Subject: Slewing drive for trackers and turntables

We build solar trackers and small outdoor turntables and need an enclosed electric slewing drive of the 9-inch class, about 3,000 a year. It is a mid-priced product: cost matters, but a drive that lets go in a storm costs us more.

It carries 800 kg, centred on its axis, and turns endlessly both ways at 0.47 degrees a second, with 854 N m rated and 1,280 N m peak. The supply is 24 V DC, at no more than 65 W. With the power off it must hold 38.7 kN m. It must also stand 338 kN axial or 135 kN radial load, each by itself. Play at the output may be 0.2 degrees. Our controller needs direction and position in steps of 0.01 degrees or finer.

The height between the mounting faces is 108 mm, because our frames are built for it. Nothing may stand beyond either face. In plan, keep within 680 x 480 mm without the lead, and leave a 125 mm opening through the centre for our cables. Two people lift it, so 65 kg is the limit.

The payload frame bolts on from above with sixteen M16 screws on a 270 mm circle. The post is drilled for M16 bolts from below, at sixteen equal positions on a 175 mm circle; at least fourteen must be used. The motor must come off on site without opening the drive, at a standard SAE A two-bolt face (82.55 mm pilot, 106.4 mm bolt circle).

It lives outdoors in rain and dust, to IP65, and must be greasable in place.

## Design

**What the storm asks, and what the motor asks**

The holding load, not the drive torque, sizes this product: 38.7 kN m is 45 times the rated 854 N m. On a wheel of about 153 mm pitch radius it is 38,700 / 0.153 = 253 kN at the teeth. The 800 kg payload is only 7.8 kN, so the bearing is sized by the 253 kN, which also press the ring sideways on its balls. Everything has to fit in 108 mm of height.

**Holding 253 kN at the teeth**

1. *A worm drives the ring.* A pinion on the same wheel would put the 253 kN on one or two teeth and leave a brake alone to hold them. A single-start worm can lock itself. Over the teeth that bear, its lead angle is about 5.5 degrees, so it holds while friction exceeds tan 5.5° x cos 20° = 0.09. Below that it needs a lock; see the check.

2. *The worm is an hourglass.* It wraps the wheel, so six teeth share the load, about 42 kN each, with an estimated 370 MPa at their roots. A straight worm with two teeth in mesh would see three times that, about 1,100 MPa, against a yield of about 650 in a ring this thick.

3. *61 teeth, module 5.* The tooth roots must lie outside the payload's M16 threads, which reach 135 + 8 = 143 mm radius. With 61 teeth of module 5 the root radius is 146.4 mm. The teeth are stubbed to 307 mm across the tips, which leaves the worm a 39.5 mm core. The worm axis lies 174 mm from the slew axis.

4. *Steep tapered roller bearings, 32308 B, 40 x 90 mm.* They take the thrust at both ends of the worm. The barrel round them is 97 mm across its flats, 5.5 mm short of each mounting face. A 100 mm cup does not fit between those flats. This costs margin; see the check.

5. *End plates carry the thrust.* Each has eight M10 screws of class 10.9: 253 / 8 = 32 kN each, under a preload of 42 kN. Tightened a third too low, they keep only 28 kN and the plate may lift, so the preload must be held above 32 kN, by angle or stretch.

**One ring that is both bearing and wheel**

6. *One row of balls with four-point contact.* Thirty 20 mm balls on a 222 mm circle take axial, radial and tilting load in one row. The outer ring carries the teeth itself. A separate wheel bolted to a bought bearing would add a joint and take height. At 338 kN each ball sees 338 / 30 / sin 45° = 16 kN. The 253 kN from the teeth come with 253 x tan 20° = 92 kN that push the wheel off the worm, together 269 kN. They put 4.37 x 269 / 30 / (2 cos 45°) = 28 kN on each contact of the most loaded ball; see the check.

7. *The inner ring is fixed.* The post's bolts pass through the housing floor into its threads, so they clamp housing and ring together. The balls enter through a radial hole, closed by a pinned plug. The plug takes the sixteenth bolt position, so fifteen bolts remain.

8. *A top plate takes the payload.* It is 18 mm thick at the screws, which pass through it into the gear ring. It stands 3 mm above the fixed rim, and its outside is the running surface of the outer seal.

**Turning 854 N m from 65 W**

9. *Torque.* At 40% worm efficiency the rated load needs 854 / (61 x 0.4) = 35 N m at the worm, and the peak 52 N m. If efficiency falls to 26%, the rated load needs 54 N m.

10. *Gearmotor.* A bought 45 W, 3,000 rpm motor gives 0.143 N m. Four planetary stages of 5:1, at about 66%, make 0.143 x 625 x 0.66 = 59 N m, inside the gearhead's 60 N m. Three stages would give only about 13 N m. Speed is 3,000 / 625 / 61 = 0.079 rpm, or 0.47 degrees a second.

11. *Key.* The 6 x 6 x 36 key has 30 mm of straight flank standing 2.5 mm out of a 20 mm shaft: 5,900 / (30 x 2.5) = 79 MPa.

12. *Position.* A two-channel Hall latch reads a four-pole magnet on the motor's rear shaft. Eight edges x 625 x 61 = 305,000 counts a turn, about 0.001 degrees each.

**Making 3,000 a year**

- Housing: ductile iron, sand-cast round cores, because bowl, barrel and grease rooms are one hollow body. It needs draft, rounded roots and stock on the machined faces.
- Inner ring, gear ring: 42CrMo4 forgings, with hardened and ground raceways. The gear ring is hobbed.
- Worm: 42CrMo4 bar, ordered tempered to a yield of 900 MPa, turned and threaded, then nitrided, which needs no quench.
- Top plate, end plates: C45 forgings. Motor flange: C45 plate, laser-cut and turned.
- Friction coat, in place of paint and not in the model yet: both mounting faces, the inner ring's seat in the housing, and the top plate's seat on the gear ring.
- Rear cover: turned aluminium.
- Seals: moulded NBR, the outer one over a pressed steel frame. Ball spacers: moulded acetal.
- Loading plug: turned 42CrMo4. Shims: laser-cut steel strip. Hall board: FR4 with soldered parts.
- Bought: gearmotor, balls, tapered bearings, O-rings, shaft seal, nipples, gland and screws.

**Lead**

One 6.5 mm lead leaves the rear cover through an M12 gland and ends in a keyed seven-pin plug: two motor cores, four sensor cores and earth. The motor stands still, so nothing flexes. The controller is outside, feeds the sensor with 5 V and limits the current to 2.7 A, or to 2.58 A once the worm has its lock. That lock needs a lead of its own, as all seven pins are taken.

**Order of assembly**

1. Nest the rings, feed balls and spacers through the hole, then fit plug, pin and inner seal.
2. Lower the ring set onto the housing's dowel and O-ring, and fix it with four M8 screws.
3. Slide the worm in 10.5 mm out of mesh, then move it sideways into the teeth. While it slides, its 60 mm ends clear the tooth tips by 1 mm; the barrel's room is oval for this.
4. Press on the bearings. Shims behind the cups centre the worm's waist and set the preload. Fit the end plates.
5. Fit the top plate, outer seal and gearmotor. Grease, and run in.

**Service**

- Three nipples on the barrel feed the worm bearings and the mesh; one in the bore and one under the top plate's access hole feed the raceway.
- Two M10 screws free the gearmotor. Secure the load first: below a friction of 0.09 only the gearmotor's drag holds it.

**Check against the brief**

- Rated 854 N m: met by calculation, as long as the worm's efficiency stays above 854 / (61 x 56) = 25%, with the 56 N m that the lock's coil leaves.
- Peak 1,280 N m: to be tested. It takes 52 of the 56 N m at 40%, and needs at least 38%.
- Speed 0.47 degrees a second: met at rated motor speed.
- Payload 800 kg, endless turning: met. It puts 7.8 / 30 / sin 45° = 0.37 kN on a ball, against the 28 kN of the storm, and no stop or lead crosses the turning joint.
- 24 V, 65 W: to be tested, as there is almost no margin. The motor takes 24 x 2.7 = 64.8 W at the current limit, so that limit must not run high, and the sensor is fed with 5 V, where it takes under 0.1 W. The coil of the worm's lock comes on top and may hold with 3 W at most: the limit must then drop to (65 - 3) / 24 = 2.58 A, and the 59 N m to 56.
- Holding 38.7 kN m: missed by calculation and still to be tested, with known weak spots.
  - The loaded worm bearing sees an estimated 184 kN against a static rating of 140, so its tracks may be marked above 38.7 x 140 / 184 = 29 kN m. Separate thrust roller bearings, with a static rating above 253 kN, must take the thrust; they lengthen the barrel.
  - The most loaded ball presses on its tracks with an estimated 3,900 MPa, against the 4,200 that mark them. The tracks' hardness and its depth must be proved.
  - The worm core is estimated at 780 MPa against the yield of 900 that is ordered, which still has to be proved: the standard assures only 650 in 60 mm bar.
  - With the power off, the worm locks only while friction at the teeth stays above 0.09. Grease and shaking can lower it, so before release the worm must get a lock of its own, which closes without power, stays closed with the gearmotor off and holds 38,700 / 61 = 634 N m.
  - The housing may yield locally at the mesh window and keep a set of about 0.1 mm. The iron round the window must be thickened until it springs back, and that too counts against the mass left.
  - The post bolts see 38.7 / 0.0875 / 15 = 29 kN across each. Clamp friction of class 10.9 bolts gives about 110 x 0.15 = 16 kN, so that joint may slip into its hole clearance. The payload screws see 38.7 / 0.135 / 16 = 18 kN each, so their joint may slip too. Both mounting faces, and the joint between top plate and gear ring, therefore get a friction coat, which still has to be proved on the buyer's steel to reach 0.5 at the post and 0.3 above. Bolts tightened a third too low then still give 73 x 0.5 = 37 kN and 73 x 0.3 = 22 kN.
  - The 269 kN also push the inner ring across its seat in the housing, where the post bolts' friction gives only 15 x 110 x 0.15 = 248 kN. That seat needs the coat as well: at 0.3 and the low preload it gives 15 x 22 = 330 kN.
- 338 kN axial, 135 kN radial: to be tested.
- Play 0.2 degrees: to be tested. The mesh takes 0.3 mm at 153 mm radius = 0.11 degrees, and the gearhead's play counts only 1/61.
- Direction, and position steps of 0.01 degrees: met, by the order of the two channels' edges and with 0.001. The sensor only counts, so the controller must keep the count through a power cut or find a zero again.
- Height 108 mm: met, from the housing's foot to the top plate. Nothing beyond the faces: met as drawn, with the barrel 5.5 mm inside each, but open until the thrust bearings and the lock are laid out.
- Plan 680 x 480 mm: still to be shown. As drawn it takes 604 from rim to gland and 434 from rim to nipples. The model has neither the thrust bearings nor the lock yet; they must be laid out within the 76 mm left in length, and between the mounting faces.
- Opening 125 mm: met, 139 inside the bore's grease nipple.
- Mass 65 kg: to be weighed. The budget is 52.5 kg, and the pieces add up to an estimated 58. The thrust bearings, the longer barrel, the lock and the thicker iron round the mesh window must keep within the 7 kg left.
- Bolt patterns: met, sixteen screws above and fifteen bolts below.
- SAE A face: met, with M10 threads. M12 would need 13.5 mm holes in another motor's flange, where the standard gives about 11.
- Motor off on site: met, and the shaft seal keeps the drive closed.
- IP65: to be tested. The joints round the ring, the worm and the rear cover have O-rings, lip seals or sealed threads; the seams of the bought gearmotor still have to be proved.
- Greasable in place: met, as long as the bore or the top plate's access hole stays within reach, which the buyer has yet to confirm.
- Cost: not costed.

design.py (build123d, millimetres) builds the pieces and their assembly, and ends with product, the parts list, where each made piece names the folder of its shop programs. Its other words: bodies: what moves as one, the first standing still; joins: how the copies of a body hold; joints: a tree, each at 0 in the pose drawn; flexible: thin and springy; couples: gears, screws, belts and cables; cables: drawn only; order: each copy with the way it comes from, and how far; show: about six seconds of the product at work; stands: false if it is held, hung or bolted down; mounted: what a wall, door or bench holds; carries: the load of its use; yearly: how many are made in a year; spec: the ratings, loads, sizes and flows of such a product; drives: what moves each axis; tools: tool points with their payload; unit: two parts of one bought reducer or screw. Part 1 of 2:

FILE: design.py
"""Enclosed 9-inch worm slewing drive, 61:1, with a 24 V planetary gearmotor."""

import functools
import math

from build123d import *


# ---- Axes. The ring slews about z; the worm lies along x, on the -y side.
WORM_OFFSET = 174
WORM_Z = 54
HEIGHT = 108  # between the mounting faces
SLEW_POSE = 23  # the top plate's screws, from +x
FIT, PILOT_FIT = 0.04, 0.16  # come off a spigot: a small turned one, a large pilot
LEAD_IN = 1
EDGE = 0.5
RAMP, RAMP_ANGLE = 2, 20  # lead-in for an O-ring, ISO 3601-2
RAMP_RISE = RAMP * math.tan(math.radians(RAMP_ANGLE))
GROOVES = {1.5: (2, 1.15), 2: (2.7, 1.5), 2.5: (3.3, 2), 3: (3.8, 2.3)}  # an O-ring's cord: width and depth of its groove

# ---- Fasteners: tap drill, clearance hole, counterbore
TAP_DRILL = {6: 5, 8: 6.8, 10: 8.5, 12: 10.2, 16: 14}
CLEARANCE = {4: 4.3, 5: 5.5, 8: 9, 10: 11, 12: 13.5, 16: 17.5}
COUNTERBORE = {4: 8, 5: 9.5, 8: 14, 10: 17}
DRILL_POINT = 118
PIN_D, PIN_SEAT, PIN_LENGTH, DOWEL_LENGTH = 8, 7.98, 40, 20  # ISO 2338 m6, pressed into a hole reamed under size
PIN_SLIP, PIN_SINK, DRIFT_D = 8.1, 9, 5  # the mating hole, its lead-in, and the vent behind a pin
RING_SCREW_LENGTH = 30

# ---- Hourglass worm and helical wheel
MODULE, TEETH, PRESSURE_ANGLE, HELIX, SHIFT, BACKLASH = 5, 61, 20, 5.2, -0.1, 0.3
TOOTH_PITCH = 360 / TEETH
WHEEL_R = TEETH * MODULE / (2 * math.cos(math.radians(HELIX)))
WHEEL_ROOT_R = WHEEL_R + (SHIFT - 1.25) * MODULE
WHEEL_TIP_D, TIP_CLEARANCE = 307, 0.75  # stub teeth, which leave the worm a thick core
CREST_R, GROOVE_FLOOR_R = WHEEL_ROOT_R + TIP_CLEARANCE, WHEEL_TIP_D / 2 + TIP_CLEARANCE  # the worm's crest and root are arcs about the slew axis
WORM_D, WORM_TURNS, THREAD_HALF, THREAD_ROUND, WORM_SHOULDER_D, CENTRE_DEPTH = 60, 8, 64, 1.5, 52, 5
WORM_NOSE_D, WORM_NOSE_END = 35, 160
SHAFT_D, SOCKET_DEPTH, SOCKET_RELIEF_D, SOCKET_RELIEF = 20, 46, 26.5, 6
KEY_W, KEY_LENGTH, KEY_SUNK, KEYWAY_TO, KEY_X = 6, 36, 3.5, 12.8, 140  # DIN 6885 A

# ---- Slewing ring
RACE_D, BALL_D, BALLS, RACE_Z = 222, 20, 30, 49
GROOVE_R, BALL_PLAY, CONTACT_ANGLE, RING_GAP = 10.4, 0.02, 45, 3  # gothic arch
SPACER_D, SPACER_BORE, SPACER_WEB, CUP_D, CUP_R = 17, 9.4, 2.9, 15, 10.1
BORE_D, INNER_BOTTOM, INNER_TOP = 145, 25, 69
INNER_D, OUTER_BORE = RACE_D - RING_GAP, RACE_D + RING_GAP
STEP_D, STEP_Z = 204, 63
SEAL_GROOVE_D, SEAL_GROOVE_W = 202.4, 4
BOLT, BOLTS, BASE_CIRCLE, OUTPUT_CIRCLE = 16, 16, 175, 270
BOLT_PITCH = 360 / BOLTS
BOLT_SINK = 17.6
PLUG_D, PLUG_ANGLE, PLUG_PULLER_DEPTH, PLUG_RELIEF = 22, 270, 8, 0.3
PLUG_HEAD_D, PLUG_STOP, PLUG_SLOT, PLUG_PIN_SINK = 25, 92.5, 2, 10
PLUG_PIN_HOLE = 8.2  # the pin is tight in the ring and clear in the plug, which its stop locates
PLUG_RAMP, PLUG_RAMP_ANGLE, PLUG_RING_D, PLUG_RING_CORD, PLUG_GROOVE_AT = 2.4, 14, 19, 2, 95.2
PLUG_GROOVE_W = GROOVES[PLUG_RING_CORD][0]
BASE_ANGLES = [k * BOLT_PITCH for k in range(BOLTS) if k * BOLT_PITCH != PLUG_ANGLE]
OUTPUT_ANGLES = [(k + 0.5) * BOLT_PITCH for k in range(BOLTS)]
RETAINER_ANGLES = [1.5 * BOLT_PITCH + 90 * k for k in range(4)]
RETAINER_Z = 42
BORE_NIPPLE_ANGLE = 2.5 * BOLT_PITCH
BASE_DOWEL_ANGLE, BASE_DOWEL_Z, BASE_DOWEL_HOLE = 3.5 * BOLT_PITCH, 5, 22
GEAR_BOTTOM, TEETH_TOP, GEAR_TOP = 31, 78, 90
COLLAR_D, SKIRT_BORE, SKIRT_Z, PLATE_RING_D, PLATE_RING_CORD, PLATE_GROOVE_Z = 292, 292.4, 79, 290, 3, 82
PLATE_GROOVE_W, PLATE_GROOVE_DEPTH = GROOVES[PLATE_RING_CORD]
BLANKING_LENGTH, BLANKING_TAPPED, BLANKING_DRILLED = 8, 10, 12  # DIN 906 M8 x 1
OUTPUT_THREAD, OUTPUT_DRILLED = 25, 28  # the holes end 8 above the worm's axis, so solid ring backs the teeth where they bear
PLATE_D, PLATE_BORE, PLATE_BOTTOM = 316, 222, 75
PLATE_PILOT_D, PLATE_PILOT_DEPTH = 240, 16
PLATE_HOLE, PLATE_COUNTERBORE, ACCESS_D, HOLE_EDGE = 18, 15, 19, 0.4
PLATE_SCREW_ANGLES, ACCESS_ANGLE = (0, 180), 9 * BOLT_PITCH
PLATE_SCREW_Z, PLATE_SCREW_THREAD = 99, 24
PLATE_DOWEL_ANGLE, DOWEL_HOLE = 90, 11
GREASE_D, NIPPLE_D, NIPPLE_CORE, NIPPLE_THREAD, NIPPLE_TAPPED, NIPPLE_DRILLED = 4, 8, 7, 5.5, 8, 10  # M8 x 1
WELL_D, WELL_Z = 16, 82  # the gear ring's nipple stands in a well that takes the gun's coupler

# ---- Housing
RIM_D, RIM_BOTTOM, RIM_TOP = 370, 81, 105
BOWL_D, BOWL_BOTTOM, BOWL_ROUND = 340, 18, 12
WALL, FLOOR_Z, CAST_DRAFT, CAST_ROUND, BLEND, CAST_STOCK = 7, 28, 1, 7, 3, 3
PAD_D, PAD_FOOT = 210, 6
TIE_W, TIE_LENGTH, TIE_DRAFT = 200, 160, 20  # a web under the floor ties the barrel to the pad
SEAL_D, SEAL_Z, BORE_CHAMFER = 360, 95, 3
FLOOR_RING_D, FLOOR_RING_CORD = 200, 3
FLOOR_GROOVE_W, FLOOR_GROOVE_DEPTH = GROOVES[FLOOR_RING_CORD]
WAIST_D, BOSS_D, BOSS_FLATS, BOSS_CORNER = 98, 129, 97, 10
END_X, SHOULDER_FOOT, SHOULDER_TOP, SHOULDER_ROUND = 144, 89, 94, 9
END_FACE_D = 136
WORM_ROOM_D, WORM_ROOM_OVAL, SEAT_X, WINDOW_ROUND = 66, 9.5, 106, 2
CAGE_ROOM_D, CAGE_ROOM_X = 84, 99  # the cage of a 32308 B stands out in front of its cup
WORM_DRAW_BACK = 10.5  # the worm passes the teeth this far out of mesh
NIPPLE_PITCH = 114
SLANT_WAY_D, SLANT_WAY_ANGLE, SLANT_WAY_LENGTH = 3, 22, 22  # the outer nipples feed the bearings past the edge of the cups
END_CIRCLE = 106.4  # SAE A two-bolt flange
END_ANGLES = [side + way * a for side in (0, 180) for way in (1, -1) for a in (25, 45)]
END_SCREW_LENGTH, END_THREAD, END_DRILLED = 30, 17, 19.5  # the holes end short of the seal seat

# ---- Steep-angle worm bearings 32308 B, end plates and their seals
CONE_BORE, CUP_OD, BEARING_T, CONE_W, CUP_W = 40, 90, 35.25, 33, 27
JOURNAL_D = CONE_BORE + 0.016  # k6
END_PLATE_T, END_COUNTERBORE_DEPTH = 26, 10.5
SPIGOT, SHIM_T, SPIGOT_BORE, CAP_RECESS, ADAPTER_RECESS = 7.5, 0.5, 68, 12, 3
END_RING_D, END_RING_CORD, END_GROOVE_Z = 86, 2.5, 1.6
END_GROOVE_W = GROOVES[END_RING_CORD][0]
CUP_X = END_X - SPIGOT - SHIM_T
CONE_X = CUP_X - BEARING_T
SHAFT_SEAL_D, SHAFT_SEAL_W, SHAFT_SEAL_Z, ADAPTER_BORE = 52, 7, 2, 42
SAE_PILOT_D, SAE_PILOT, SAE_RECESS = 82.55, 6, 7  # SAE A pilot
FLANGE_T, FLANGE_SET_BACK = 5, 0.5
FLANGE_SCREW_LENGTH, FLANGE_THREAD, FLANGE_DRILLED = 20, 18, 21
PILOT_RING_D, PILOT_RING_CORD, PILOT_GROOVE_Z, FACE_RING_D, FACE_RING_CORD = 79.5, 2, 1.8, 57, 1.5
PILOT_GROOVE_W, (FACE_GROOVE_W, FACE_GROOVE_DEPTH) = GROOVES[PILOT_RING_CORD][0], GROOVES[FACE_RING_CORD]

# ---- Large seals
SEAL_SQUEEZE, LIP_SQUEEZE = 0.45, 0.8
FRAME_D, FRAME_BORE, FRAME_T, FRAME_BEND, FRAME_FOOT, FRAME_TOP = 357, 328, 1.5, 3, 96.5, 104
GARTER_D, GARTER_COIL, GARTER_Z = 324, 2.5, 98
MARKS, MARK_W, MARK_FROM, MARK_TO = 49, 0.8, 164.5, 177

# ---- Gearmotor, measured backward from the face that bears on its flange
MOTOR_X = END_X + END_PLATE_T + FLANGE_T
GEARHEAD_D, GEARHEAD_SEAM, GEARHEAD_END = 62, 91, 100
TUBE_D, TUBE_END, SHIELD_END = 63, 169, 185
COVER_D, COVER_END, COVER_RIM_D, COVER_RIM, COVER_ROUND = 60, 224, 56, 2.5, 1.5
GEARHEAD_PILOT_D, GEARHEAD_PILOT, GEARHEAD_CIRCLE = 35, 4, 50
GEARHEAD_ANGLES = [45 + 90 * k for k in range(4)]
GEARHEAD_SCREW_LENGTH, GEARHEAD_THREAD, GEARHEAD_COUNTERBORE_DEPTH = 16, 13, 5.5
SHAFT_LENGTH, OUTPUT_BEARING, OUTPUT_BEARINGS_Z = 56, (20, 42, 12), (2, 18)
STAGES, PLANETS, SUN_D, PLANET_D, PLANET_PIN = 4, 4, 12, 18, 6  # pitch circles
STAGE_Z, STAGE_PITCH, PLANET_W, CARRIER_D, RUN = 44, 14, 10, 44, 0.05
ANNULUS_D = SUN_D + 2 * PLANET_D
STAGE_RATIO = 1 + ANNULUS_D / SUN_D
MOTOR_FRONT = STAGE_Z + (STAGES - 1) * STAGE_PITCH + PLANET_W
TUBE_BORE, ARMATURE_D, ARMATURE_Z, ARMATURE_LENGTH, SLOTS = 56, 40, 117, 36, 12
SLOT_FLOOR_D, SLOT_TOP_D, SLOT_MOUTH, ARMATURE_TOOTH = 22, 36, 2, 3
ROTOR_BEARING, ROTOR_BEARINGS_Z = (8, 22, 7), (99, 175)
COMMUTATOR_D, COMMUTATOR_Z, BRUSH_Z, BRUSH_W = 16, 162, 167, 6
BRUSH_BACK, HOLDER_FRONT, HOLDER_WALL, TAB_SLEEVE = 23, 12, 1.5, (3, 7)
COVER_BORE, COVER_FLOOR, COVER_SPIGOT, COVER_RING_D, COVER_RING_CORD = 56, 8, 5, 53, 2
COVER_GROOVE_W = GROOVES[COVER_RING_CORD][0]
COVER_CIRCLE, COVER_COUNTERBORE_DEPTH, COVER_SCREW_LENGTH = 37, 5, 10
COVER_GAP = 0.3  # the cover seats on its standoffs, clear of the shield
WASHER_D, WASHER_BORE, WASHER_T, WASHER_SQUEEZE = 7, 5.4, 1, 0.15  # bonded seal M4
STANDOFF, STANDOFF_STUD = 25, 8
BOARD_D, BOARD_W, BOARD_T, BOARD_BORE, BOARD_HOLE = 49, 36, 1.6, 16, 4.3
BOARD_Z = COVER_END - COVER_FLOOR - STANDOFF - BOARD_T
MAGNET_D, MAGNET_T, SENSOR_H = 14, 5, 0.7  # the board lifts off over the magnet
MAGNET_Z = BOARD_Z + BOARD_T + SENSOR_H - MAGNET_T / 2
SOCKET_X, SOCKET_PINS, SOCKET_SIZE, SOCKET_SHIFT, SOCKET_WALL = 14, (-3, -1, 1, 3), (4.5, 9.9, 6), 0.55, 0.5  # JST PH
SOCKET_FLOOR, SOCKET_PIN_D, SOCKET_HOLE, MATED_H = 1.2, 0.5, 0.75, 8  # JST PH
TERMINAL_X, TERMINAL_H, EARTH_ANGLE, TAB = 21.5, 12, 200, (0.8, 4.8)
TERMINAL_ANGLES = (0, 180, EARTH_ANGLE)
RECEPTACLE, RECEPTACLE_GRIP, RECEPTACLE_NIP = (2.6, 6.2, 12), 5.5, 0.05
RECEPTACLE_Z = SHIELD_END + TERMINAL_H - RECEPTACLE_GRIP
GLAND_D, GLAND_THREAD, GLAND_H, LEAD_D = 12, 8, 20, 6.5
LEAD_PLUG_D, LEAD_PLUG_AT = 18, (455, -136)

UP = (Align.CENTER, Align.CENTER, Align.MIN)
DOWN = (Align.CENTER, Align.CENTER, Align.MAX)


# ---------------------------------------------------------------- sketches and places
def polar(r, angle, z=0):
    return r * math.cos(math.radians(angle)), r * math.sin(math.radians(angle)), z


def on_circle(d, angles, z=0):
    return [polar(d / 2, a, z) for a in angles]


def on_worm(x, way=1, turn=0):
    """A place on the worm's axis: its z points along the worm (way: 1 toward the motor), its y up."""
    return Location(Plane((x, -WORM_OFFSET, WORM_Z), x_dir=(0, way, 0), z_dir=(way, 0, 0))) * Rot(Z=turn)


def radial(r, angle, z, way=1):
    """A plane whose z points away from the slew axis, or toward it."""
    return Plane(polar(r, angle, z), x_dir=(0, 0, 1), z_dir=polar(way, angle))


def section(corners, plane=Plane.XZ):
    """Half section through corners (r, z) or (r, z, corner radius)."""
    with BuildSketch(plane) as sketch:
        with BuildLine():
            Polyline([c[:2] for c in corners], close=True)
        make_face()
        for r, z, *radius in corners:
            if radius:
                fillet(sketch.vertices().sort_by_distance((r, z, 0))[0], radius[0])
    return sketch.sketch


def ring_corners(bore, d, z0, z1, edge=EDGE):
    a, b = bore / 2, d / 2
    return [(a + edge, z0), (b - edge, z0), (b, z0 + edge), (b, z1 - edge), (b - edge, z1), (a + edge, z1), (a, z1 - edge), (a, z0 + edge)]


def drilled(d, depth, core=None, thread=None, sink=None):
    """A blind hole down from z = 0 with its drill point; a tapped one has its core below the thread."""
    r = (core or d) / 2
    mouth = [(sink / 2, 0), (d / 2, (d - sink) / 2)] if sink else [(d / 2, 0)]
    tapped = [(d / 2, -thread), (r, -thread)] if thread else []
    with BuildPart() as hole:
        revolve(section([(0, 0), *mouth, *tapped, (r, -depth), (0, -depth - r / math.tan(math.radians(DRILL_POINT / 2)))]), Axis.Z)
    return hole.part


def nipple_hole():
    return drilled(NIPPLE_D, NIPPLE_DRILLED, NIPPLE_CORE, NIPPLE_TAPPED)


def end_outline(set_back=0, plane=Plane.XY):
    """Outline of the barrel's bosses and of the plates on them."""
    with BuildSketch(plane) as sketch:
        Circle(BOSS_D / 2 - set_back)
        Rectangle(2 * BOSS_D, BOSS_FLATS - 2 * set_back, mode=Mode.INTERSECT)
        fillet([v for v in sketch.vertices() if abs(v.Y) > 1], BOSS_CORNER)
    return sketch.sketch


ARCH = GROOVE_R - BALL_D / 2 - BALL_PLAY  # how far each flank's centre lies from the ball's


def raceway():
    """Section of the ball track: four arcs that touch the ball at the contact angle."""
    dr, dz, _ = polar(ARCH, CONTACT_ANGLE)
    wide, high = math.sqrt(GROOVE_R**2 - dz**2) - dr, math.sqrt(GROOVE_R**2 - dr**2) - dz
    corners = [(RACE_D / 2 + r, RACE_Z + z) for r, z in ((wide, 0), (0, high), (-wide, 0), (0, -high))]
    with BuildSketch(Plane.XZ) as sketch:
        with BuildLine():
            for a, b in zip(corners, corners[1:] + corners[:1]):
                RadiusArc(a, b, -GROOVE_R)
        make_face()
    return sketch.sketch


# ---------------------------------------------------------------- housing
def drafted(r, rise):
    return r + rise * math.tan(math.radians(CAST_DRAFT))


@functools.cache
def housing_outside():
    """Bowl and barrel as cast, solid, with stock on the pad, the rim and the end faces."""
    rim, bowl, pad, stock = RIM_D / 2, BOWL_D / 2, PAD_D / 2, CAST_STOCK
    with BuildPart() as barrel:
        Cylinder(BOSS_D / 2, 2 * (END_X + stock), rotation=(0, 90, 0))
        Box(RIM_D, 2 * BOSS_D, BOSS_FLATS, mode=Mode.INTERSECT)
        # the waist, on the side away from the bowl
        half = [(SHOULDER_FOOT, WAIST_D / 2, SHOULDER_ROUND), (SHOULDER_TOP, BOSS_D / 2, SHOULDER_ROUND), (SEAT_X, BOSS_D / 2), (SEAT_X, BOSS_D)]
        revolve(section(half + [(-x, *rest) for x, *rest in reversed(half)], Plane.XZ), Axis.X, 180, mode=Mode.SUBTRACT)
        fillet([e for e in barrel.faces().filter_by(Plane.XY).edges() if abs(e.center().Y) > 1], BOSS_CORNER)
    with BuildPart() as tie:
        foot = WORM_Z - BOSS_FLATS / 2
        with BuildSketch(Plane.XY.offset(foot)):
            Rectangle(TIE_W, TIE_LENGTH, align=(Align.CENTER, Align.MAX))
        extrude(amount=FLOOR_Z - foot, taper=-TIE_DRAFT)
        fillet(tie.faces().sort_by(Axis.Z)[0].edges(), BLEND)
    with BuildPart() as body:
        revolve(section([(0, -stock), (pad - stock * PAD_FOOT / BOWL_BOTTOM, -stock), (pad + PAD_FOOT, BOWL_BOTTOM, CAST_ROUND), (drafted(bowl, BOWL_BOTTOM - WORM_Z), BOWL_BOTTOM, BOWL_ROUND),
                         (drafted(bowl, RIM_BOTTOM - WORM_Z), RIM_BOTTOM, CAST_ROUND), (rim, RIM_BOTTOM, CAST_ROUND), (drafted(rim, RIM_BOTTOM - HEIGHT - stock), HEIGHT + stock), (0, HEIGHT + stock)]), Axis.Z)
        with Locations((0, -WORM_OFFSET, WORM_Z)):
            add(barrel.part)
        fillet(body.edges(Select.NEW), BLEND)
        add(tie.part)
        fillet(body.edges(Select.NEW), BLEND)
        split(bisect_by=Plane.XY.offset(RIM_TOP + stock), keep=Keep.BOTTOM)
    return body.part


def worm_room_outline(plane):
    """Oval away from the wheel: an hourglass worm goes in out of mesh, and then moves sideways into the teeth."""
    with BuildSketch(plane) as sketch:
        with Locations((-WORM_ROOM_OVAL / 2, 0)):
            SlotCenterToCenter(WORM_ROOM_OVAL, WORM_ROOM_D)
    return sketch.sketch


def gear_room():
    """The cored rooms round the gear ring and the worm, with a rounded window between them."""
    r, top = BOWL_D / 2 - WALL, SEAL_Z + CAST_STOCK
    with BuildPart() as room:
        revolve(section([(0, FLOOR_Z), (drafted(r, FLOOR_Z - WORM_Z), FLOOR_Z, CAST_ROUND), (drafted(r, top - WORM_Z), top), (0, top)]), Axis.Z)
        extrude(worm_room_outline(Plane(on_worm(0))), SEAT_X + CAST_STOCK, both=True)
        fillet(room.edges(Select.NEW), WINDOW_ROUND)
    return room.part


def barrel_nipples():
    """The seat of each nipple; the middle one's hole opens straight into the worm's room."""
    return [Location(Plane((x, -WORM_OFFSET - d / 2, WORM_Z), x_dir=(1, 0, 0), z_dir=(0, -1, 0))) for x, d in ((-NIPPLE_PITCH, BOSS_D), (0, WAIST_D), (NIPPLE_PITCH, BOSS_D))]


def slant_ways():
    """The mouths of the grease ways behind the outer nipples."""
    aside = NIPPLE_TAPPED / 2 * math.tan(math.radians(SLANT_WAY_ANGLE))
    return [seat * Pos(X=way * aside) * Rot(Y=way * SLANT_WAY_ANGLE) for seat, way in zip(barrel_nipples()[::2], (-1, 1))]


def make_housing():
    seal, pilot, bore, cup = SEAL_D / 2, INNER_D / 2, BORE_D / 2, CUP_OD / 2
    groove = (FLOOR_RING_D + FLOOR_RING_CORD) / 2
    with BuildPart() as housing:
        add(housing_outside())
        split(bisect_by=Plane.XY)
        split(bisect_by=Plane.XY.offset(RIM_TOP), keep=Keep.BOTTOM)
        add(gear_room(), mode=Mode.SUBTRACT)
        # bore, seat of the inner ring and seal seat
        revolve(section([(0, 0), (bore + BORE_CHAMFER, 0), (bore, BORE_CHAMFER), (bore, INNER_BOTTOM), (pilot, INNER_BOTTOM), (pilot, FLOOR_Z - LEAD_IN), (pilot + LEAD_IN, FLOOR_Z), (pilot + LEAD_IN, SEAL_Z),
                         (seal, SEAL_Z), (seal, RIM_TOP - EDGE), (seal + EDGE, RIM_TOP), (0, RIM_TOP)]), Axis.Z, mode=Mode.SUBTRACT)
        with BuildSketch(Plane.XY.offset(INNER_BOTTOM)):
            Circle(groove + FLOOR_GROOVE_W / 2)
            Circle(groove - FLOOR_GROOVE_W / 2, mode=Mode.SUBTRACT)
        extrude(amount=-FLOOR_GROOVE_DEPTH, mode=Mode.SUBTRACT)
        # room for the bearings' cages, their seats and the end faces
        seat = [(CAGE_ROOM_X, 0), (CAGE_ROOM_X, CAGE_ROOM_D / 2), (SEAT_X, CAGE_ROOM_D / 2), (SEAT_X, cup), (END_X - LEAD_IN, cup), (END_X, cup + LEAD_IN), (END_X, END_FACE_D / 2), (RIM_D, END_FACE_D / 2), (RIM_D, 0)]
        level = Plane((0, -WORM_OFFSET, WORM_Z))
        for way in (1, -1):
            revolve(section([(way * x, r) for x, r in seat], level), Axis(level.origin, (1, 0, 0)), mode=Mode.SUBTRACT)
        with Locations(on_worm(END_X), on_worm(-END_X, -1)), Locations(on_circle(END_CIRCLE, END_ANGLES)):
            add(drilled(10, END_DRILLED, TAP_DRILL[10], END_THREAD), mode=Mode.SUBTRACT)
        # holes in the floor
        with BuildSketch():
            for d, angles in ((CLEARANCE[BOLT], BASE_ANGLES), (8, RETAINER_ANGLES), (DRIFT_D, [BASE_DOWEL_ANGLE])):
                with Locations(on_circle(BASE_CIRCLE, angles)):
                    Circle(d / 2)
        extrude(amount=INNER_BOTTOM, mode=Mode.SUBTRACT)
        with Locations(polar(BASE_CIRCLE / 2, BASE_DOWEL_ANGLE, INNER_BOTTOM)):
            add(drilled(PIN_SEAT, INNER_BOTTOM - BASE_DOWEL_Z - EDGE, sink=PIN_SINK), mode=Mode.SUBTRACT)  # the dowel stops on the drill's cone
        # grease ways
        with Locations(barrel_nipples()):
            add(nipple_hole(), mode=Mode.SUBTRACT)
        with Locations(slant_ways()):
            add(drilled(SLANT_WAY_D, SLANT_WAY_LENGTH), mode=Mode.SUBTRACT)
    return housing.part


# ---------------------------------------------------------------- slewing ring
PLUG_LEVEL = Plane((0, 0, RACE_Z), x_dir=polar(1, PLUG_ANGLE))
PLUG_AXIS = Axis(PLUG_LEVEL.origin, PLUG_LEVEL.x_dir)
PLUG_FRONT = INNER_D / 2 - EDGE


def inner_ring_corners():
    bore, outside, step = BORE_D / 2, (INNER_D - PILOT_FIT) / 2, STEP_D / 2
    return [(bore + LEAD_IN, INNER_BOTTOM), (outside - EDGE, INNER_BOTTOM), (outside, INNER_BOTTOM + EDGE), (outside, STEP_Z - EDGE), (outside - EDGE, STEP_Z), (step, STEP_Z),
            (step, INNER_TOP - EDGE), (step - EDGE, INNER_TOP), (bore + LEAD_IN, INNER_TOP), (bore, INNER_TOP - LEAD_IN), (bore, INNER_BOTTOM + LEAD_IN)]


def make_inner_ring():
    with BuildPart() as ring:
        revolve(section(inner_ring_corners()), Axis.Z)
        revolve(raceway(), Axis.Z, mode=Mode.SUBTRACT)
        with BuildSketch(Plane.XY.offset(STEP_Z)):
            Circle(INNER_D / 2)
            Circle(SEAL_GROOVE_D / 2, mode=Mode.SUBTRACT)
        extrude(amount=SEAL_GROOVE_W, mode=Mode.SUBTRACT)
        with Locations(on_circle(BASE_CIRCLE, BASE_ANGLES, INNER_TOP)):
            CounterSinkHole(BOLT / 2, BOLT_SINK / 2, counter_sink_angle=90)
        with Locations(on_circle(BASE_CIRCLE, RETAINER_ANGLES, INNER_TOP)):
            CounterBoreHole(CLEARANCE[8] / 2, COUNTERBORE[8] / 2, INNER_TOP - RETAINER_Z)
        with Locations(Pos(polar(BASE_CIRCLE / 2, BASE_DOWEL_ANGLE, INNER_BOTTOM)) * Rot(X=180)):
            add(drilled(PIN_SLIP, BASE_DOWEL_HOLE, sink=PIN_SINK), mode=Mode.SUBTRACT)
        # loading hole: wide as far as the plug's stop, so that the O-ring passes the pin's hole untouched
        head, ramp = PLUG_HEAD_D / 2, PLUG_RAMP * math.tan(math.radians(PLUG_RAMP_ANGLE))
        revolve(section([(0, 0), (0, head), (PLUG_STOP, head), (PLUG_STOP, PLUG_D / 2 + ramp), (PLUG_STOP + PLUG_RAMP, PLUG_D / 2), (RACE_D, PLUG_D / 2), (RACE_D, 0)], PLUG_LEVEL), PLUG_AXIS, mode=Mode.SUBTRACT)
        with Locations(polar(BASE_CIRCLE / 2, PLUG_ANGLE, INNER_TOP)):
            CounterSinkHole(PIN_SEAT / 2, PIN_SINK / 2, PIN_LENGTH, 90)
            Hole(DRIFT_D / 2)
        # grease way to the raceway
        with Locations(radial(BORE_D / 2 - EDGE, BORE_NIPPLE_ANGLE, RACE_Z, -1)):
            add(nipple_hole(), mode=Mode.SUBTRACT)
            Cylinder(GREASE_D / 2, (RACE_D - BORE_D) / 2, align=DOWN, mode=Mode.SUBTRACT)
    return ring.part


def make_loading_plug():
    """Built where it sits: its shoulder sets the depth, and a blade in its slot turns it to the pin. It stays soft, so its piece of raceway is relieved and bears no load."""
    r, head, back, near, far = (PLUG_D - FIT) / 2, (PLUG_HEAD_D - PILOT_FIT) / 2, BORE_D / 2, PLUG_GROOVE_AT, PLUG_GROOVE_AT + PLUG_GROOVE_W
    with BuildPart() as plug:
        revolve(section([(back, 0), (back, head - EDGE), (back + EDGE, head), (PLUG_STOP, head), (PLUG_STOP, r), (near, r), (near, PLUG_RING_D / 2), (far, PLUG_RING_D / 2), (far, r),
                         (PLUG_FRONT - LEAD_IN, r), (PLUG_FRONT, r - LEAD_IN), (PLUG_FRONT, 0)], PLUG_LEVEL), PLUG_AXIS)
        with Locations((0, 0, RACE_Z)):
            Torus(RACE_D / 2, BALL_D / 2 + PLUG_RELIEF, mode=Mode.SUBTRACT)
        with Locations(polar(BASE_CIRCLE / 2, PLUG_ANGLE, RACE_Z + head)):
            CounterSinkHole(PLUG_PIN_HOLE / 2, PLUG_PIN_SINK / 2, PLUG_HEAD_D, 90)
        with Locations(radial(back, PLUG_ANGLE, RACE_Z, -1)):
            add(drilled(6, PLUG_PULLER_DEPTH, TAP_DRILL[6], PLUG_PULLER_DEPTH - 2), mode=Mode.SUBTRACT)
            Box(PLUG_HEAD_D, PLUG_SLOT, PLUG_SLOT, align=DOWN, mode=Mode.SUBTRACT)
    return plug.part


def make_ball():
    # balls are picked by size class to set the ring's play; all are drawn at the nominal size
    with BuildPart() as ball:
        Sphere(BALL_D / 2)
    return ball.part


SPACER_HALF = SPACER_WEB / 2 + CUP_R - math.sqrt(CUP_R**2 - (CUP_D / 2) ** 2)


def make_spacer():
    lean = SPACER_HALF * math.tan(math.radians(1))
    with BuildPart() as spacer:
        revolve(section([(SPACER_BORE / 2, 0), (SPACER_BORE / 2 + lean, SPACER_HALF), (SPACER_D / 2 - lean, SPACER_HALF), (SPACER_D / 2, 0),
                         (SPACER_D / 2 - lean, -SPACER_HALF), (SPACER_BORE / 2 + lean, -SPACER_HALF)]), Axis.Z)
        with Locations([(0, 0, way * (SPACER_WEB / 2 + CUP_R)) for way in (1, -1)]):
            Sphere(CUP_R, mode=Mode.SUBTRACT)
    return spacer.part


TWIST = math.degrees(math.tan(math.radians(HELIX)) / WHEEL_R)  # of the wheel's teeth, degrees a mm


def half_tooth(r, thinned=0):
    """Half the angle that an involute tooth of the wheel spans at radius r."""
    across = math.atan(math.tan(math.radians(PRESSURE_ANGLE)) / math.cos(math.radians(HELIX)))
    thick = math.pi * WHEEL_R / TEETH + 2 * SHIFT * MODULE * math.tan(across) - thinned
    slope = math.acos(WHEEL_R * math.cos(across) / r)
    return math.degrees(thick / (2 * WHEEL_R) + math.tan(across) - across - math.tan(slope) + slope)


def wheel_outline():
    """Transverse section of the teeth, with a tooth on +x."""
    root, tip, half_angle = WHEEL_ROOT_R, WHEEL_TIP_D / 2, functools.partial(half_tooth, thinned=BACKLASH)
    radii, pitch = [root + (tip - root) * k / 4 for k in range(5)], TOOTH_PITCH
    with BuildSketch(Plane.XY.offset(GEAR_BOTTOM)) as sketch:
        with BuildLine():
            for a in (k * pitch for k in range(TEETH)):
                Spline([polar(r, a - half_angle(r)) for r in radii])
                ThreePointArc(polar(tip, a - half_angle(tip)), polar(tip, a), polar(tip, a + half_angle(tip)))
                Spline([polar(r, a + half_angle(r)) for r in reversed(radii)])
                ThreePointArc(polar(root, a + half_angle(root)), polar(root, a + pitch / 2), polar(root, a + pitch - half_angle(root)))
        make_face()
    return sketch.sketch.face()


def make_gear_ring():
    width, bore, pilot, collar, floor = TEETH_TOP - GEAR_BOTTOM, OUTER_BORE / 2, PLATE_PILOT_D / 2, COLLAR_D / 2, GEAR_TOP - PLATE_PILOT_DEPTH
    with BuildPart() as ring:
        add(Solid.extrude_linear_with_rotation(wheel_outline(), (0, 0, GEAR_BOTTOM), (0, 0, width), TWIST * width))
        # collar for the O-ring that keeps water in the bolt holes from the gears
        revolve(section([(0, TEETH_TOP), (collar, TEETH_TOP), (collar, GEAR_TOP - RAMP), (collar - RAMP_RISE, GEAR_TOP), (0, GEAR_TOP)]), Axis.Z)
        revolve(section([(0, 0), (bore, 0), (bore, floor - LEAD_IN), (bore + LEAD_IN, floor), (pilot, floor),
                         (pilot, GEAR_TOP - EDGE), (pilot + 2 * EDGE, GEAR_TOP + EDGE), (0, GEAR_TOP + EDGE)]), Axis.Z, mode=Mode.SUBTRACT)
        revolve(raceway(), Axis.Z, mode=Mode.SUBTRACT)
        with Locations(on_circle(OUTPUT_CIRCLE, OUTPUT_ANGLES, GEAR_TOP)):
            add(drilled(BOLT, OUTPUT_DRILLED, TAP_DRILL[BOLT], OUTPUT_THREAD, BOLT_SINK), mode=Mode.SUBTRACT)
        with Locations(on_circle(OUTPUT_CIRCLE, PLATE_SCREW_ANGLES, GEAR_TOP)):
            add(drilled(8, 2 * width, TAP_DRILL[8], PLATE_SCREW_THREAD), mode=Mode.SUBTRACT)
        # these two go through, to hold the ring on the mill, and are plugged from below
        with Locations([Pos(p) * Rot(X=180) for p in on_circle(OUTPUT_CIRCLE, PLATE_SCREW_ANGLES, GEAR_BOTTOM)]):
            add(drilled(NIPPLE_D, BLANKING_DRILLED, NIPPLE_CORE, BLANKING_TAPPED), mode=Mode.SUBTRACT)
        with Locations(polar(OUTPUT_CIRCLE / 2, PLATE_DOWEL_ANGLE, GEAR_TOP)):
            add(drilled(PIN_SEAT, DOWEL_HOLE), mode=Mode.SUBTRACT)
        # grease way from the top face to the raceway
        with Locations(polar(OUTPUT_CIRCLE / 2, ACCESS_ANGLE, WELL_Z)):
            Cylinder(WELL_D / 2, GEAR_TOP - WELL_Z, align=UP, mode=Mode.SUBTRACT)
            add(nipple_hole(), mode=Mode.SUBTRACT)
            add(drilled(GREASE_D, WELL_Z - RACE_Z + GREASE_D), mode=Mode.SUBTRACT)
        with Locations(radial(bore, ACCESS_ANGLE, RACE_Z, -1)):
            add(drilled(GREASE_D, OUTPUT_CIRCLE / 2 - bore + GREASE_D / 2), mode=Mode.SUBTRACT)
    return ring.part


def make_top_plate():
    bore, outside, pilot, skirt = PLATE_BORE / 2, PLATE_D / 2, (PLATE_PILOT_D - PILOT_FIT) / 2, SKIRT_BORE / 2
    groove, low, high = COLLAR_D / 2 + PLATE_GROOVE_DEPTH, PLATE_GROOVE_Z, PLATE_GROOVE_Z + PLATE_GROOVE_W
    with BuildPart() as plate:
        revolve(section([(bore, PLATE_BOTTOM), (pilot - EDGE, PLATE_BOTTOM), (pilot, PLATE_BOTTOM + EDGE), (pilot, GEAR_TOP), (skirt, GEAR_TOP),
                         (skirt, high), (groove, high), (groove, low), (skirt, low), (skirt, SKIRT_Z + EDGE), (skirt + EDGE, SKIRT_Z), (outside, SKIRT_Z),
                         (outside, HEIGHT - LEAD_IN), (outside - LEAD_IN, HEIGHT), (bore + EDGE, HEIGHT), (bore, HEIGHT - EDGE)]), Axis.Z)
        with Locations(on_circle(OUTPUT_CIRCLE, PLATE_SCREW_ANGLES, HEIGHT)):
            CounterBoreHole(CLEARANCE[8] / 2, PLATE_COUNTERBORE / 2, HEIGHT - PLATE_SCREW_Z)
        for d, angles, depth in ((PLATE_HOLE, OUTPUT_ANGLES, None), (ACCESS_D, [ACCESS_ANGLE], None), (PLATE_COUNTERBORE, PLATE_SCREW_ANGLES, LEAD_IN)):
            with Locations(on_circle(OUTPUT_CIRCLE, angles, HEIGHT)):
                CounterSinkHole(d / 2, d / 2 + HOLE_EDGE, depth, 90)
        with Locations(Pos(polar(OUTPUT_CIRCLE / 2, PLATE_DOWEL_ANGLE, GEAR_TOP)) * Rot(X=180)):
            add(drilled(PIN_SLIP, DOWEL_HOLE, sink=PIN_SINK), mode=Mode.SUBTRACT)
    return plate.part


# ---------------------------------------------------------------- large seals
def make_seal_frame():
    """L-shaped case: its leg backs the press fit, and its web carries the lips."""
    r, bore, under = FRAME_D / 2, FRAME_BORE / 2, FRAME_TOP - FRAME_T
    with BuildPart() as frame:
        revolve(section([(bore, FRAME_TOP), (r, FRAME_TOP, FRAME_BEND + FRAME_T), (r, FRAME_FOOT), (r - FRAME_T, FRAME_FOOT), (r - FRAME_T, under, FRAME_BEND), (bore, under)]), Axis.Z)
    return frame.part


def outer_seal_corners():
    """From the top of the dust lip round the outside to its underside; the main lip is the lower one."""
    seat, lip, land, leg, under, back = SEAL_D / 2 + SEAL_SQUEEZE, PLATE_D / 2 - LIP_SQUEEZE, PLATE_D / 2, FRAME_D / 2 - FRAME_T, FRAME_TOP - FRAME_T, GARTER_D / 2 + EDGE
    return [(lip, RIM_TOP - 1), (land + 2, RIM_TOP - 1), (land + 3, RIM_TOP), (seat - EDGE, RIM_TOP), (seat, RIM_TOP - EDGE), (seat, SEAL_Z + LEAD_IN), (seat - EDGE, SEAL_Z),
            (leg, SEAL_Z), (leg, under, FRAME_BEND), (FRAME_BORE / 2 + 2, under), (FRAME_BORE / 2 + 1, under - 1), (back, under - 1.5), (back, SEAL_Z + 1), (land + 1, SEAL_Z + 1),
            (lip, SEAL_Z + 2.3), (lip, SEAL_Z + 2.8), (land + 2, SEAL_Z + 5), (land + 2, RIM_TOP - 2.8), (lip, RIM_TOP - 1.8)]


def make_garter_spring():
    # its close coils are drawn as one ring
    with BuildPart() as spring:
        with Locations((0, 0, GARTER_Z)):
            Torus(GARTER_D / 2, GARTER_COIL / 2)
    return spring.part


def make_outer_seal():
    with BuildPart() as seal:
        revolve(section(outer_seal_corners()), Axis.Z)
        add([make_seal_frame(), make_garter_spring()], mode=Mode.SUBTRACT)
        # marks of the mould's ribs, which hold the frame down
        with BuildSketch(Plane.XY.offset(RIM_TOP)):
            with PolarLocations((MARK_FROM + MARK_TO) / 2, MARKS):
                Rectangle(MARK_TO - MARK_FROM, MARK_W)
        extrude(amount=FRAME_TOP - RIM_TOP, mode=Mode.SUBTRACT)
    return seal.part


def inner_seal_corners():
    """Its heel is stretched over the step and snaps into the groove at the step's foot."""
    step, heel, lip, top = STEP_D / 2, SEAL_GROOVE_D / 2 - SEAL_SQUEEZE, OUTER_BORE / 2 + LIP_SQUEEZE, STEP_Z + SEAL_GROOVE_W
    return [(heel, STEP_Z + EDGE), (heel + EDGE, STEP_Z), (step + 5, STEP_Z), (step + 5.5, INNER_TOP - 2), (lip, INNER_TOP + 1.5), (lip, INNER_TOP + 2.5),
            (lip - 1, INNER_TOP + 2.5), (step + 4, INNER_TOP), (step + EDGE, INNER_TOP), (step, top), (heel + EDGE, top), (heel, top - EDGE)]


def make_inner_seal():
    with BuildPart() as seal:
        revolve(section(inner_seal_corners()), Axis.Z)
    return seal.part


# ---------------------------------------------------------------- worm, bearings and end plates
WORM_TAIL = -CUP_X + 1


def worm_corners():
    """The turned shaft, from the tail to the nose."""
    r, shoulder, journal, nose = WORM_D / 2, WORM_SHOULDER_D / 2, JOURNAL_D / 2, WORM_NOSE_D / 2
    middle = [(r, THREAD_HALF), (shoulder, THREAD_HALF + 3 * (r - shoulder)), (shoulder, CONE_X - EDGE), (shoulder - EDGE, CONE_X), (journal, CONE_X)]
    return [(journal - LEAD_IN, WORM_TAIL), (journal, WORM_TAIL + LEAD_IN), *[(r, -z) for r, z in reversed(middle)], *middle,
            (journal, CUP_X - LEAD_IN), (nose, CUP_X + 1.5), (nose, WORM_NOSE_END - 2), (nose - LEAD_IN, WORM_NOSE_END)]


def tooth_space():
    """Section of the worm's groove: a wheel tooth with its backlash and tip clearance, about the slew axis."""
    radii = (CREST_R - 1, (CREST_R + GROOVE_FLOOR_R) / 2, GROOVE_FLOOR_R)
    left, right = ([polar(r, 180 + side * half_tooth(r)) for r in radii] for side in (1, -1))
    with BuildSketch(Plane.XZ) as sketch:
        with BuildLine():
            ThreePointArc(left)
            ThreePointArc(left[-1], polar(GROOVE_FLOOR_R, 180), right[-1])
            ThreePointArc(right[::-1])
            Line(right[0], left[0])
        make_face()
        fillet(sketch.vertices().group_by(Axis.X)[0], THREAD_ROUND)
    return sketch.sketch


def make_worm():
    """The groove is the track of one wheel tooth, which moves on by a pitch in each turn: six teeth bear at once, each along its height, at 300 MPa under the rated torque."""
    floor, space, sections = WORM_NOSE_END - SOCKET_DEPTH, tooth_space(), 16
    with BuildPart() as worm:
        revolve(section([(0, WORM_TAIL + CENTRE_DEPTH), (CENTRE_DEPTH * math.tan(math.radians(30)), WORM_TAIL), *worm_corners(), (0, WORM_NOSE_END)]), Axis.Z)
        Torus(WORM_OFFSET, CREST_R, mode=Mode.SUBTRACT)
        for start in range(-WORM_TURNS // 2, WORM_TURNS // 2):
            turns = [start + k / sections for k in range(sections + 1)]
            loft([Rot(Z=360 * t) * Pos(X=WORM_OFFSET) * Rot(Y=TOOTH_PITCH * t) * space for t in turns], mode=Mode.SUBTRACT)
        # keyed socket, with room for the broach's chips
        r, relief = SHAFT_D / 2, SOCKET_RELIEF_D / 2
        revolve(section([(0, floor), (relief, floor), (relief, floor + SOCKET_RELIEF), (r, floor + SOCKET_RELIEF), (r, WORM_NOSE_END - LEAD_IN), (r + LEAD_IN, WORM_NOSE_END), (0, WORM_NOSE_END)]), Axis.Z, mode=Mode.SUBTRACT)
        with Locations((0, 0, floor + SOCKET_RELIEF / 2)):
            Box(KEYWAY_TO, KEY_W, SOCKET_DEPTH, align=(Align.MIN, Align.CENTER, Align.MIN), mode=Mode.SUBTRACT)
    return worm.part


CUP_MOUTH_R, CUP_ANGLE, ROLLERS, ROLLER_R, ROLLER_LENGTH, ROLLER_TAPER = 41.7, 20, 18, 5.2, 24, 2


def cup_track(z):
    return CUP_MOUTH_R - (z - BEARING_T + CUP_W) * math.tan(math.radians(CUP_ANGLE))


def make_bearing_cup():
    r, front = CUP_OD / 2, BEARING_T - CUP_W
    with BuildPart() as cup:
        revolve(section([(cup_track(front), front), (r - EDGE, front), (r, front + EDGE), (r, BEARING_T - LEAD_IN), (r - LEAD_IN, BEARING_T), (cup_track(BEARING_T), BEARING_T)]), Axis.Z)
    return cup.part


def make_bearing_cone():
    """Inner ring with its rollers; z = 0 is the face that bears on the shoulder."""
    # the rollers are one solid with the ring, and their cage is left out
    r, tilt, start = CONE_BORE / 2, CUP_ANGLE - ROLLER_TAPER, BEARING_T - CUP_W
    dr, dz, _ = polar(ROLLER_R, tilt)
    with BuildPart() as cone:
        revolve(section([(r + LEAD_IN, 0), (r + 14, 0), (r + 14, 5), (r + 12.2, 5.5), (r + 5, CONE_W - 3), (r + 6.5, CONE_W - 3), (r + 6.5, CONE_W), (r, CONE_W), (r, LEAD_IN)]), Axis.Z)
        with Locations([Rot(Z=360 * k / ROLLERS) * Pos(cup_track(start) - BALL_PLAY - dr, 0, start - dz) * Rot(Y=-tilt) for k in range(ROLLERS)]):
            Cone(ROLLER_R, ROLLER_R - ROLLER_LENGTH * math.tan(math.radians(ROLLER_TAPER)), ROLLER_LENGTH, align=UP)
    return cone.part


def make_shim():
    # one of a set from 0.3 to 1 thick, picked at each end to centre the worm's waist and preload the bearings; one thickness is drawn
    with BuildPart() as shim:
        with BuildSketch():
            Circle(CUP_OD / 2 - EDGE)
            Circle(SPIGOT_BORE / 2, mode=Mode.SUBTRACT)
        extrude(amount=SHIM_T)
    return shim.part


def end_plate():
    """What cap and adapter share: plate, spigot with its O-ring groove, and eight sunk holes."""
    r, groove = (CUP_OD - FIT) / 2, END_RING_D / 2
    with BuildPart() as plate:
        extrude(end_outline(), END_PLATE_T)
        chamfer(plate.edges().group_by(Axis.Z)[-1], EDGE)
        revolve(section([(0, 0), (r, 0), (r, -END_GROOVE_Z), (groove, -END_GROOVE_Z), (groove, -END_GROOVE_Z - END_GROOVE_W), (r, -END_GROOVE_Z - END_GROOVE_W),
                         (r, LEAD_IN - SPIGOT), (r - LEAD_IN, -SPIGOT), (0, -SPIGOT)]), Axis.Z)
        with Locations(on_circle(END_CIRCLE, END_ANGLES, END_PLATE_T)):
            CounterBoreHole(CLEARANCE[10] / 2, COUNTERBORE[10] / 2, END_COUNTERBORE_DEPTH)
    return plate.part


def make_blind_cap():
    with BuildPart() as cap:
        add(end_plate())
        with Locations((0, 0, -SPIGOT)):
            Cylinder(SPIGOT_BORE / 2, CAP_RECESS, align=UP, mode=Mode.SUBTRACT)
    return cap.part


def adapter_bore():
    """From the motor's face inward: pilot, seal seat, passage, and the recess that clears the rollers."""
    pilot, seat, floor = SAE_PILOT_D / 2, SHAFT_SEAL_D / 2, END_PLATE_T - SAE_RECESS
    return [(pilot + RAMP_RISE, END_PLATE_T), (pilot, END_PLATE_T - RAMP), (pilot, floor), (seat + LEAD_IN, floor), (seat, floor - LEAD_IN), (seat, SHAFT_SEAL_Z), (ADAPTER_BORE / 2, SHAFT_SEAL_Z),
            (ADAPTER_BORE / 2, ADAPTER_RECESS - SPIGOT), (SPIGOT_BORE / 2, ADAPTER_RECESS - SPIGOT), (SPIGOT_BORE / 2, -SPIGOT)]


def make_adapter():
    with BuildPart() as adapter:
        add(end_plate())
        revolve(section([(0, END_PLATE_T), *adapter_bore(), (0, -SPIGOT)]), Axis.Z, mode=Mode.SUBTRACT)
        with Locations(on_circle(END_CIRCLE, (0, 180), END_PLATE_T)):
            add(drilled(10, FLANGE_DRILLED, TAP_DRILL[10], FLANGE_THREAD), mode=Mode.SUBTRACT)
    return adapter.part


def make_motor_flange():
    """One O-ring on its pilot seals it to the adapter, and one in its face, outside the screws, to the gearhead."""
    pilot, bore, groove, far = (SAE_PILOT_D - PILOT_FIT) / 2, GEARHEAD_PILOT_D / 2, PILOT_RING_D / 2, PILOT_GROOVE_Z + PILOT_GROOVE_W
    with BuildPart() as flange:
        extrude(end_outline(FLANGE_SET_BACK), FLANGE_T)
        chamfer(flange.edges().group_by(Axis.Z)[-1], EDGE)
        revolve(section([(0, 0), (pilot, 0), (pilot, -PILOT_GROOVE_Z), (groove, -PILOT_GROOVE_Z), (groove, -far), (pilot, -far), (pilot, EDGE - SAE_PILOT), (pilot - EDGE, -SAE_PILOT), (0, -SAE_PILOT)]), Axis.Z)
        with BuildSketch(Plane.XY.offset(FLANGE_T)):
            Circle(FACE_RING_D / 2 + FACE_GROOVE_W)
            Circle(FACE_RING_D / 2, mode=Mode.SUBTRACT)
        extrude(amount=-FACE_GROOVE_DEPTH, mode=Mode.SUBTRACT)
        with Locations((0, 0, FLANGE_T)):
            CounterSinkHole(bore, bore + EDGE, counter_sink_angle=90)
        with Locations(on_circle(END_CIRCLE, (0, 180), FLANGE_T)):
            Hole(CLEARANCE[10] / 2)
        with Locations([Pos(p) * Rot(X=180) for p in on_circle(GEARHEAD_CIRCLE, GEARHEAD_ANGLES, -SAE_PILOT)]):
            CounterBoreHole(CLEARANCE[5] / 2, COUNTERBORE[5] / 2, GEARHEAD_COUNTERBORE_DEPTH)
    return flange.part


def make_shaft_seal():
    r, lip, w = SHAFT_SEAL_D / 2 + 0.1, WORM_NOSE_D / 2 - 0.2, SHAFT_SEAL_W
    with BuildPart() as seal:
        revolve(section([(r - EDGE, 0), (r, LEAD_IN), (r, w), (lip, w), (lip, w - 0.6), (lip + 1.5, w - 2), (lip, 1.5), (lip + 1, EDGE), (lip + 3, EDGE), (lip + 3, w - 2), (r - 2, w - 2), (r - 2, 0)]), Axis.Z)
    return seal.part


# ---------------------------------------------------------------- gearmotor, one bought unit
def make_gearhead_case():
    r, pilot, seat, (near, far), w = GEARHEAD_D / 2, (GEARHEAD_PILOT_D - FIT) / 2, OUTPUT_BEARING[1] / 2, OUTPUT_BEARINGS_Z, OUTPUT_BEARING[2]
    with BuildPart() as case:
        revolve(section([(SHAFT_D / 2 + 0.3, -GEARHEAD_PILOT), (pilot - EDGE, -GEARHEAD_PILOT), (pilot, EDGE - GEARHEAD_PILOT), (pilot, 0), (r, 0),
                         (r, GEARHEAD_SEAM - EDGE), (r - 0.3, GEARHEAD_SEAM), (r, GEARHEAD_SEAM + EDGE), (r, GEARHEAD_END - LEAD_IN), (r - LEAD_IN, GEARHEAD_END), (ANNULUS_D / 2, GEARHEAD_END),
                         (ANNULUS_D / 2, far + w), (seat, far + w), (seat, far), (seat - 3, far), (seat - 3, near + w), (seat, near + w), (seat, near), (seat - 3, near), (seat - 3, near - 1), (SHAFT_D / 2 + 0.3, near - 1)]), Axis.Z)
        with Locations(on_circle(GEARHEAD_CIRCLE, GEARHEAD_ANGLES)):
            Cylinder(5 / 2, GEARHEAD_THREAD, align=UP, mode=Mode.SUBTRACT)
    return case.part


def make_ball_bearing(bore, d, width):
    """A sealed bearing inside the gearmotor, as one ring."""
    a, b = bore / 2 + BALL_PLAY, d / 2
    c, e = a + (b - a) / 3, b - (b - a) / 3
    with BuildPart() as bearing:
        revolve(section([(a, 0), (c, 0), (c, EDGE), (e, EDGE), (e, 0), (b, 0), (b, width), (e, width), (e, width - EDGE), (c, width - EDGE), (c, width), (a, width)]), Axis.Z)
    return bearing.part


def planet_places(z):
    return on_circle(SUN_D + PLANET_D, [360 * k / PLANETS for k in range(PLANETS)], z)


def key_outline(plane):
    with BuildSketch(plane) as sketch:
        SlotOverall(KEY_LENGTH, KEY_W)
    return sketch.sketch

KEY_SEAT = Plane((SHAFT_D / 2 - KEY_SUNK, 0, KEY_X - MOTOR_X), x_dir=(0, 0, 1), z_dir=(1, 0, 0))


def make_key():
    with BuildPart() as key:
        extrude(key_outline(KEY_SEAT), KEY_W)
    return key.part


def make_output_shaft():
    """Keyed shaft and the carrier of the last stage."""
    r, journal, back = (SHAFT_D - FIT / 2) / 2, OUTPUT_BEARING[0] / 2, OUTPUT_BEARINGS_Z[1] + OUTPUT_BEARING[2] + RUN
    with BuildPart() as shaft:
        revolve(section([(0, -SHAFT_LENGTH), (r - LEAD_IN, -SHAFT_LENGTH), (r, LEAD_IN - SHAFT_LENGTH), (r, 0), (journal, 0), (journal, back), (journal + 3, back),
                         (journal + 3, back + 2), (CARRIER_D / 2, back + 2), (CARRIER_D / 2, STAGE_Z), (0, STAGE_Z)]), Axis.Z)
        with Locations(planet_places(STAGE_Z)):
            Cylinder(PLANET_PIN / 2, PLANET_W - LEAD_IN, align=UP)
        extrude(key_outline(KEY_SEAT), KEY_W, mode=Mode.SUBTRACT)
    return shaft.part


def make_planet_carrier():
    """Disc with the pins of its own planets behind and the sun of the next stage in front."""
    disc = STAGE_PITCH - PLANET_W
    with BuildPart() as carrier:
        Cylinder(CARRIER_D / 2, disc, align=DOWN)
        Cylinder(SUN_D / 2 - RUN, STAGE_PITCH - LEAD_IN, align=DOWN)
        with Locations(planet_places(0)):
            Cylinder(PLANET_PIN / 2, PLANET_W - LEAD_IN, align=UP)
    return carrier.part


def make_planet():
    with BuildPart() as planet:
        revolve(section(ring_corners(PLANET_PIN, PLANET_D - RUN, 0, PLANET_W - RUN, 0.3)), Axis.Z)
    return planet.part


def make_motor_tube():
    """Magnet tube with the front shield."""
    r, pilot, seat, z, w = TUBE_D / 2, ANNULUS_D / 2, ROTOR_BEARING[1] / 2, ROTOR_BEARINGS_Z[0], ROTOR_BEARING[2]
    with BuildPart() as tube:
        revolve(section([(SUN_D / 2 + 1, MOTOR_FRONT), (pilot, MOTOR_FRONT), (pilot, GEARHEAD_END), (r - EDGE, GEARHEAD_END), (r, GEARHEAD_END + EDGE), (r, TUBE_END - EDGE), (r - EDGE, TUBE_END), (TUBE_BORE / 2, TUBE_END),
                         (TUBE_BORE / 2, z + w), (seat, z + w), (seat, z), (SUN_D / 2 + 1, z)]), Axis.Z)
    return tube.part


def make_field_magnet():
    with BuildPart() as magnet:
        revolve(section(ring_corners(ARMATURE_D + 1, TUBE_BORE, ARMATURE_Z - 2, ARMATURE_Z + ARMATURE_LENGTH + 2)), Axis.Z, 140)
    return magnet.part


def make_brush_shield():
    """Rear shield with windows for the brush holders, the cover's spigot and two tapped bosses."""
    r, seat, z, w, spigot = TUBE_D / 2, ROTOR_BEARING[1] / 2, ROTOR_BEARINGS_Z[1], ROTOR_BEARING[2], (COVER_BORE - FIT) / 2
    groove, top = SHIELD_END + 1, SHIELD_END + COVER_SPIGOT
    with BuildPart() as shield:
        revolve(section([(TUBE_BORE / 2 - 3, TUBE_END - 6), (TUBE_BORE / 2, TUBE_END - 6), (TUBE_BORE / 2, TUBE_END), (r - EDGE, TUBE_END), (r, TUBE_END + LEAD_IN), (r, SHIELD_END - 1.5), (r - 1.5, SHIELD_END),
                         (spigot, SHIELD_END), (spigot, groove), (COVER_RING_D / 2, groove), (COVER_RING_D / 2, groove + COVER_GROOVE_W), (spigot, groove + COVER_GROOVE_W), (spigot, top - EDGE), (spigot - EDGE, top),
                         (spigot - 3, top), (spigot - 3, SHIELD_END), (ROTOR_BEARING[0] / 2 + 1, SHIELD_END), (ROTOR_BEARING[0] / 2 + 1, z + w), (seat, z + w), (seat, z), (TUBE_BORE / 2 - 3, z)]), Axis.Z)
        with Locations(on_circle(2 * TERMINAL_X, (0, 180), z)):
            Box(*TAB_SLEEVE, SHIELD_END - z, align=UP, mode=Mode.SUBTRACT)
        with Locations(on_circle(COVER_CIRCLE, (90, 270), BOARD_Z)):
            Cylinder(4, BOARD_Z - SHIELD_END, align=DOWN)
            Cylinder(4 / 2, STANDOFF_STUD + 1, align=DOWN, mode=Mode.SUBTRACT)
    return shield.part


def make_brush_holder():
    """Insulating box for one brush, with a sleeve that takes its tab through the shield."""
    back = ROTOR_BEARINGS_Z[1]
    with BuildPart() as holder:
        with Locations((HOLDER_FRONT, 0, back)):
            Box(BRUSH_BACK + HOLDER_WALL - HOLDER_FRONT, BRUSH_W + 2 * HOLDER_WALL, back - BRUSH_Z + BRUSH_W / 2 + HOLDER_WALL, align=(Align.MIN, Align.CENTER, Align.MAX))
        with Locations((TERMINAL_X, 0, SHIELD_END)):
            Box(*TAB_SLEEVE, SHIELD_END - back, align=DOWN)
            Box(*TAB, SHIELD_END - BRUSH_Z, align=DOWN, mode=Mode.SUBTRACT)
        with Locations((0, 0, BRUSH_Z)):
            Box(2 * BRUSH_BACK, BRUSH_W, BRUSH_W, mode=Mode.SUBTRACT)
    return holder.part


def make_brush():
    # its spring and pigtail are left out, and its tab bears on it
    with BuildPart() as brush:
        Box(BRUSH_BACK, BRUSH_W, BRUSH_W, align=(Align.MIN, Align.CENTER, Align.CENTER))
        Cylinder(COMMUTATOR_D / 2 + BALL_PLAY, BRUSH_W, mode=Mode.SUBTRACT)
    return brush.part


def armature_slots():
    """Tapered slots between parallel teeth."""
    with BuildSketch(Plane.XY.offset(ARMATURE_Z)) as sketch:
        Circle(SLOT_TOP_D / 2)
        Circle(SLOT_FLOOR_D / 2, mode=Mode.SUBTRACT)
        with PolarLocations(ARMATURE_D / 4, SLOTS, 180 / SLOTS):
            Rectangle(ARMATURE_D / 2, ARMATURE_TOOTH, mode=Mode.SUBTRACT)
    return sketch.sketch
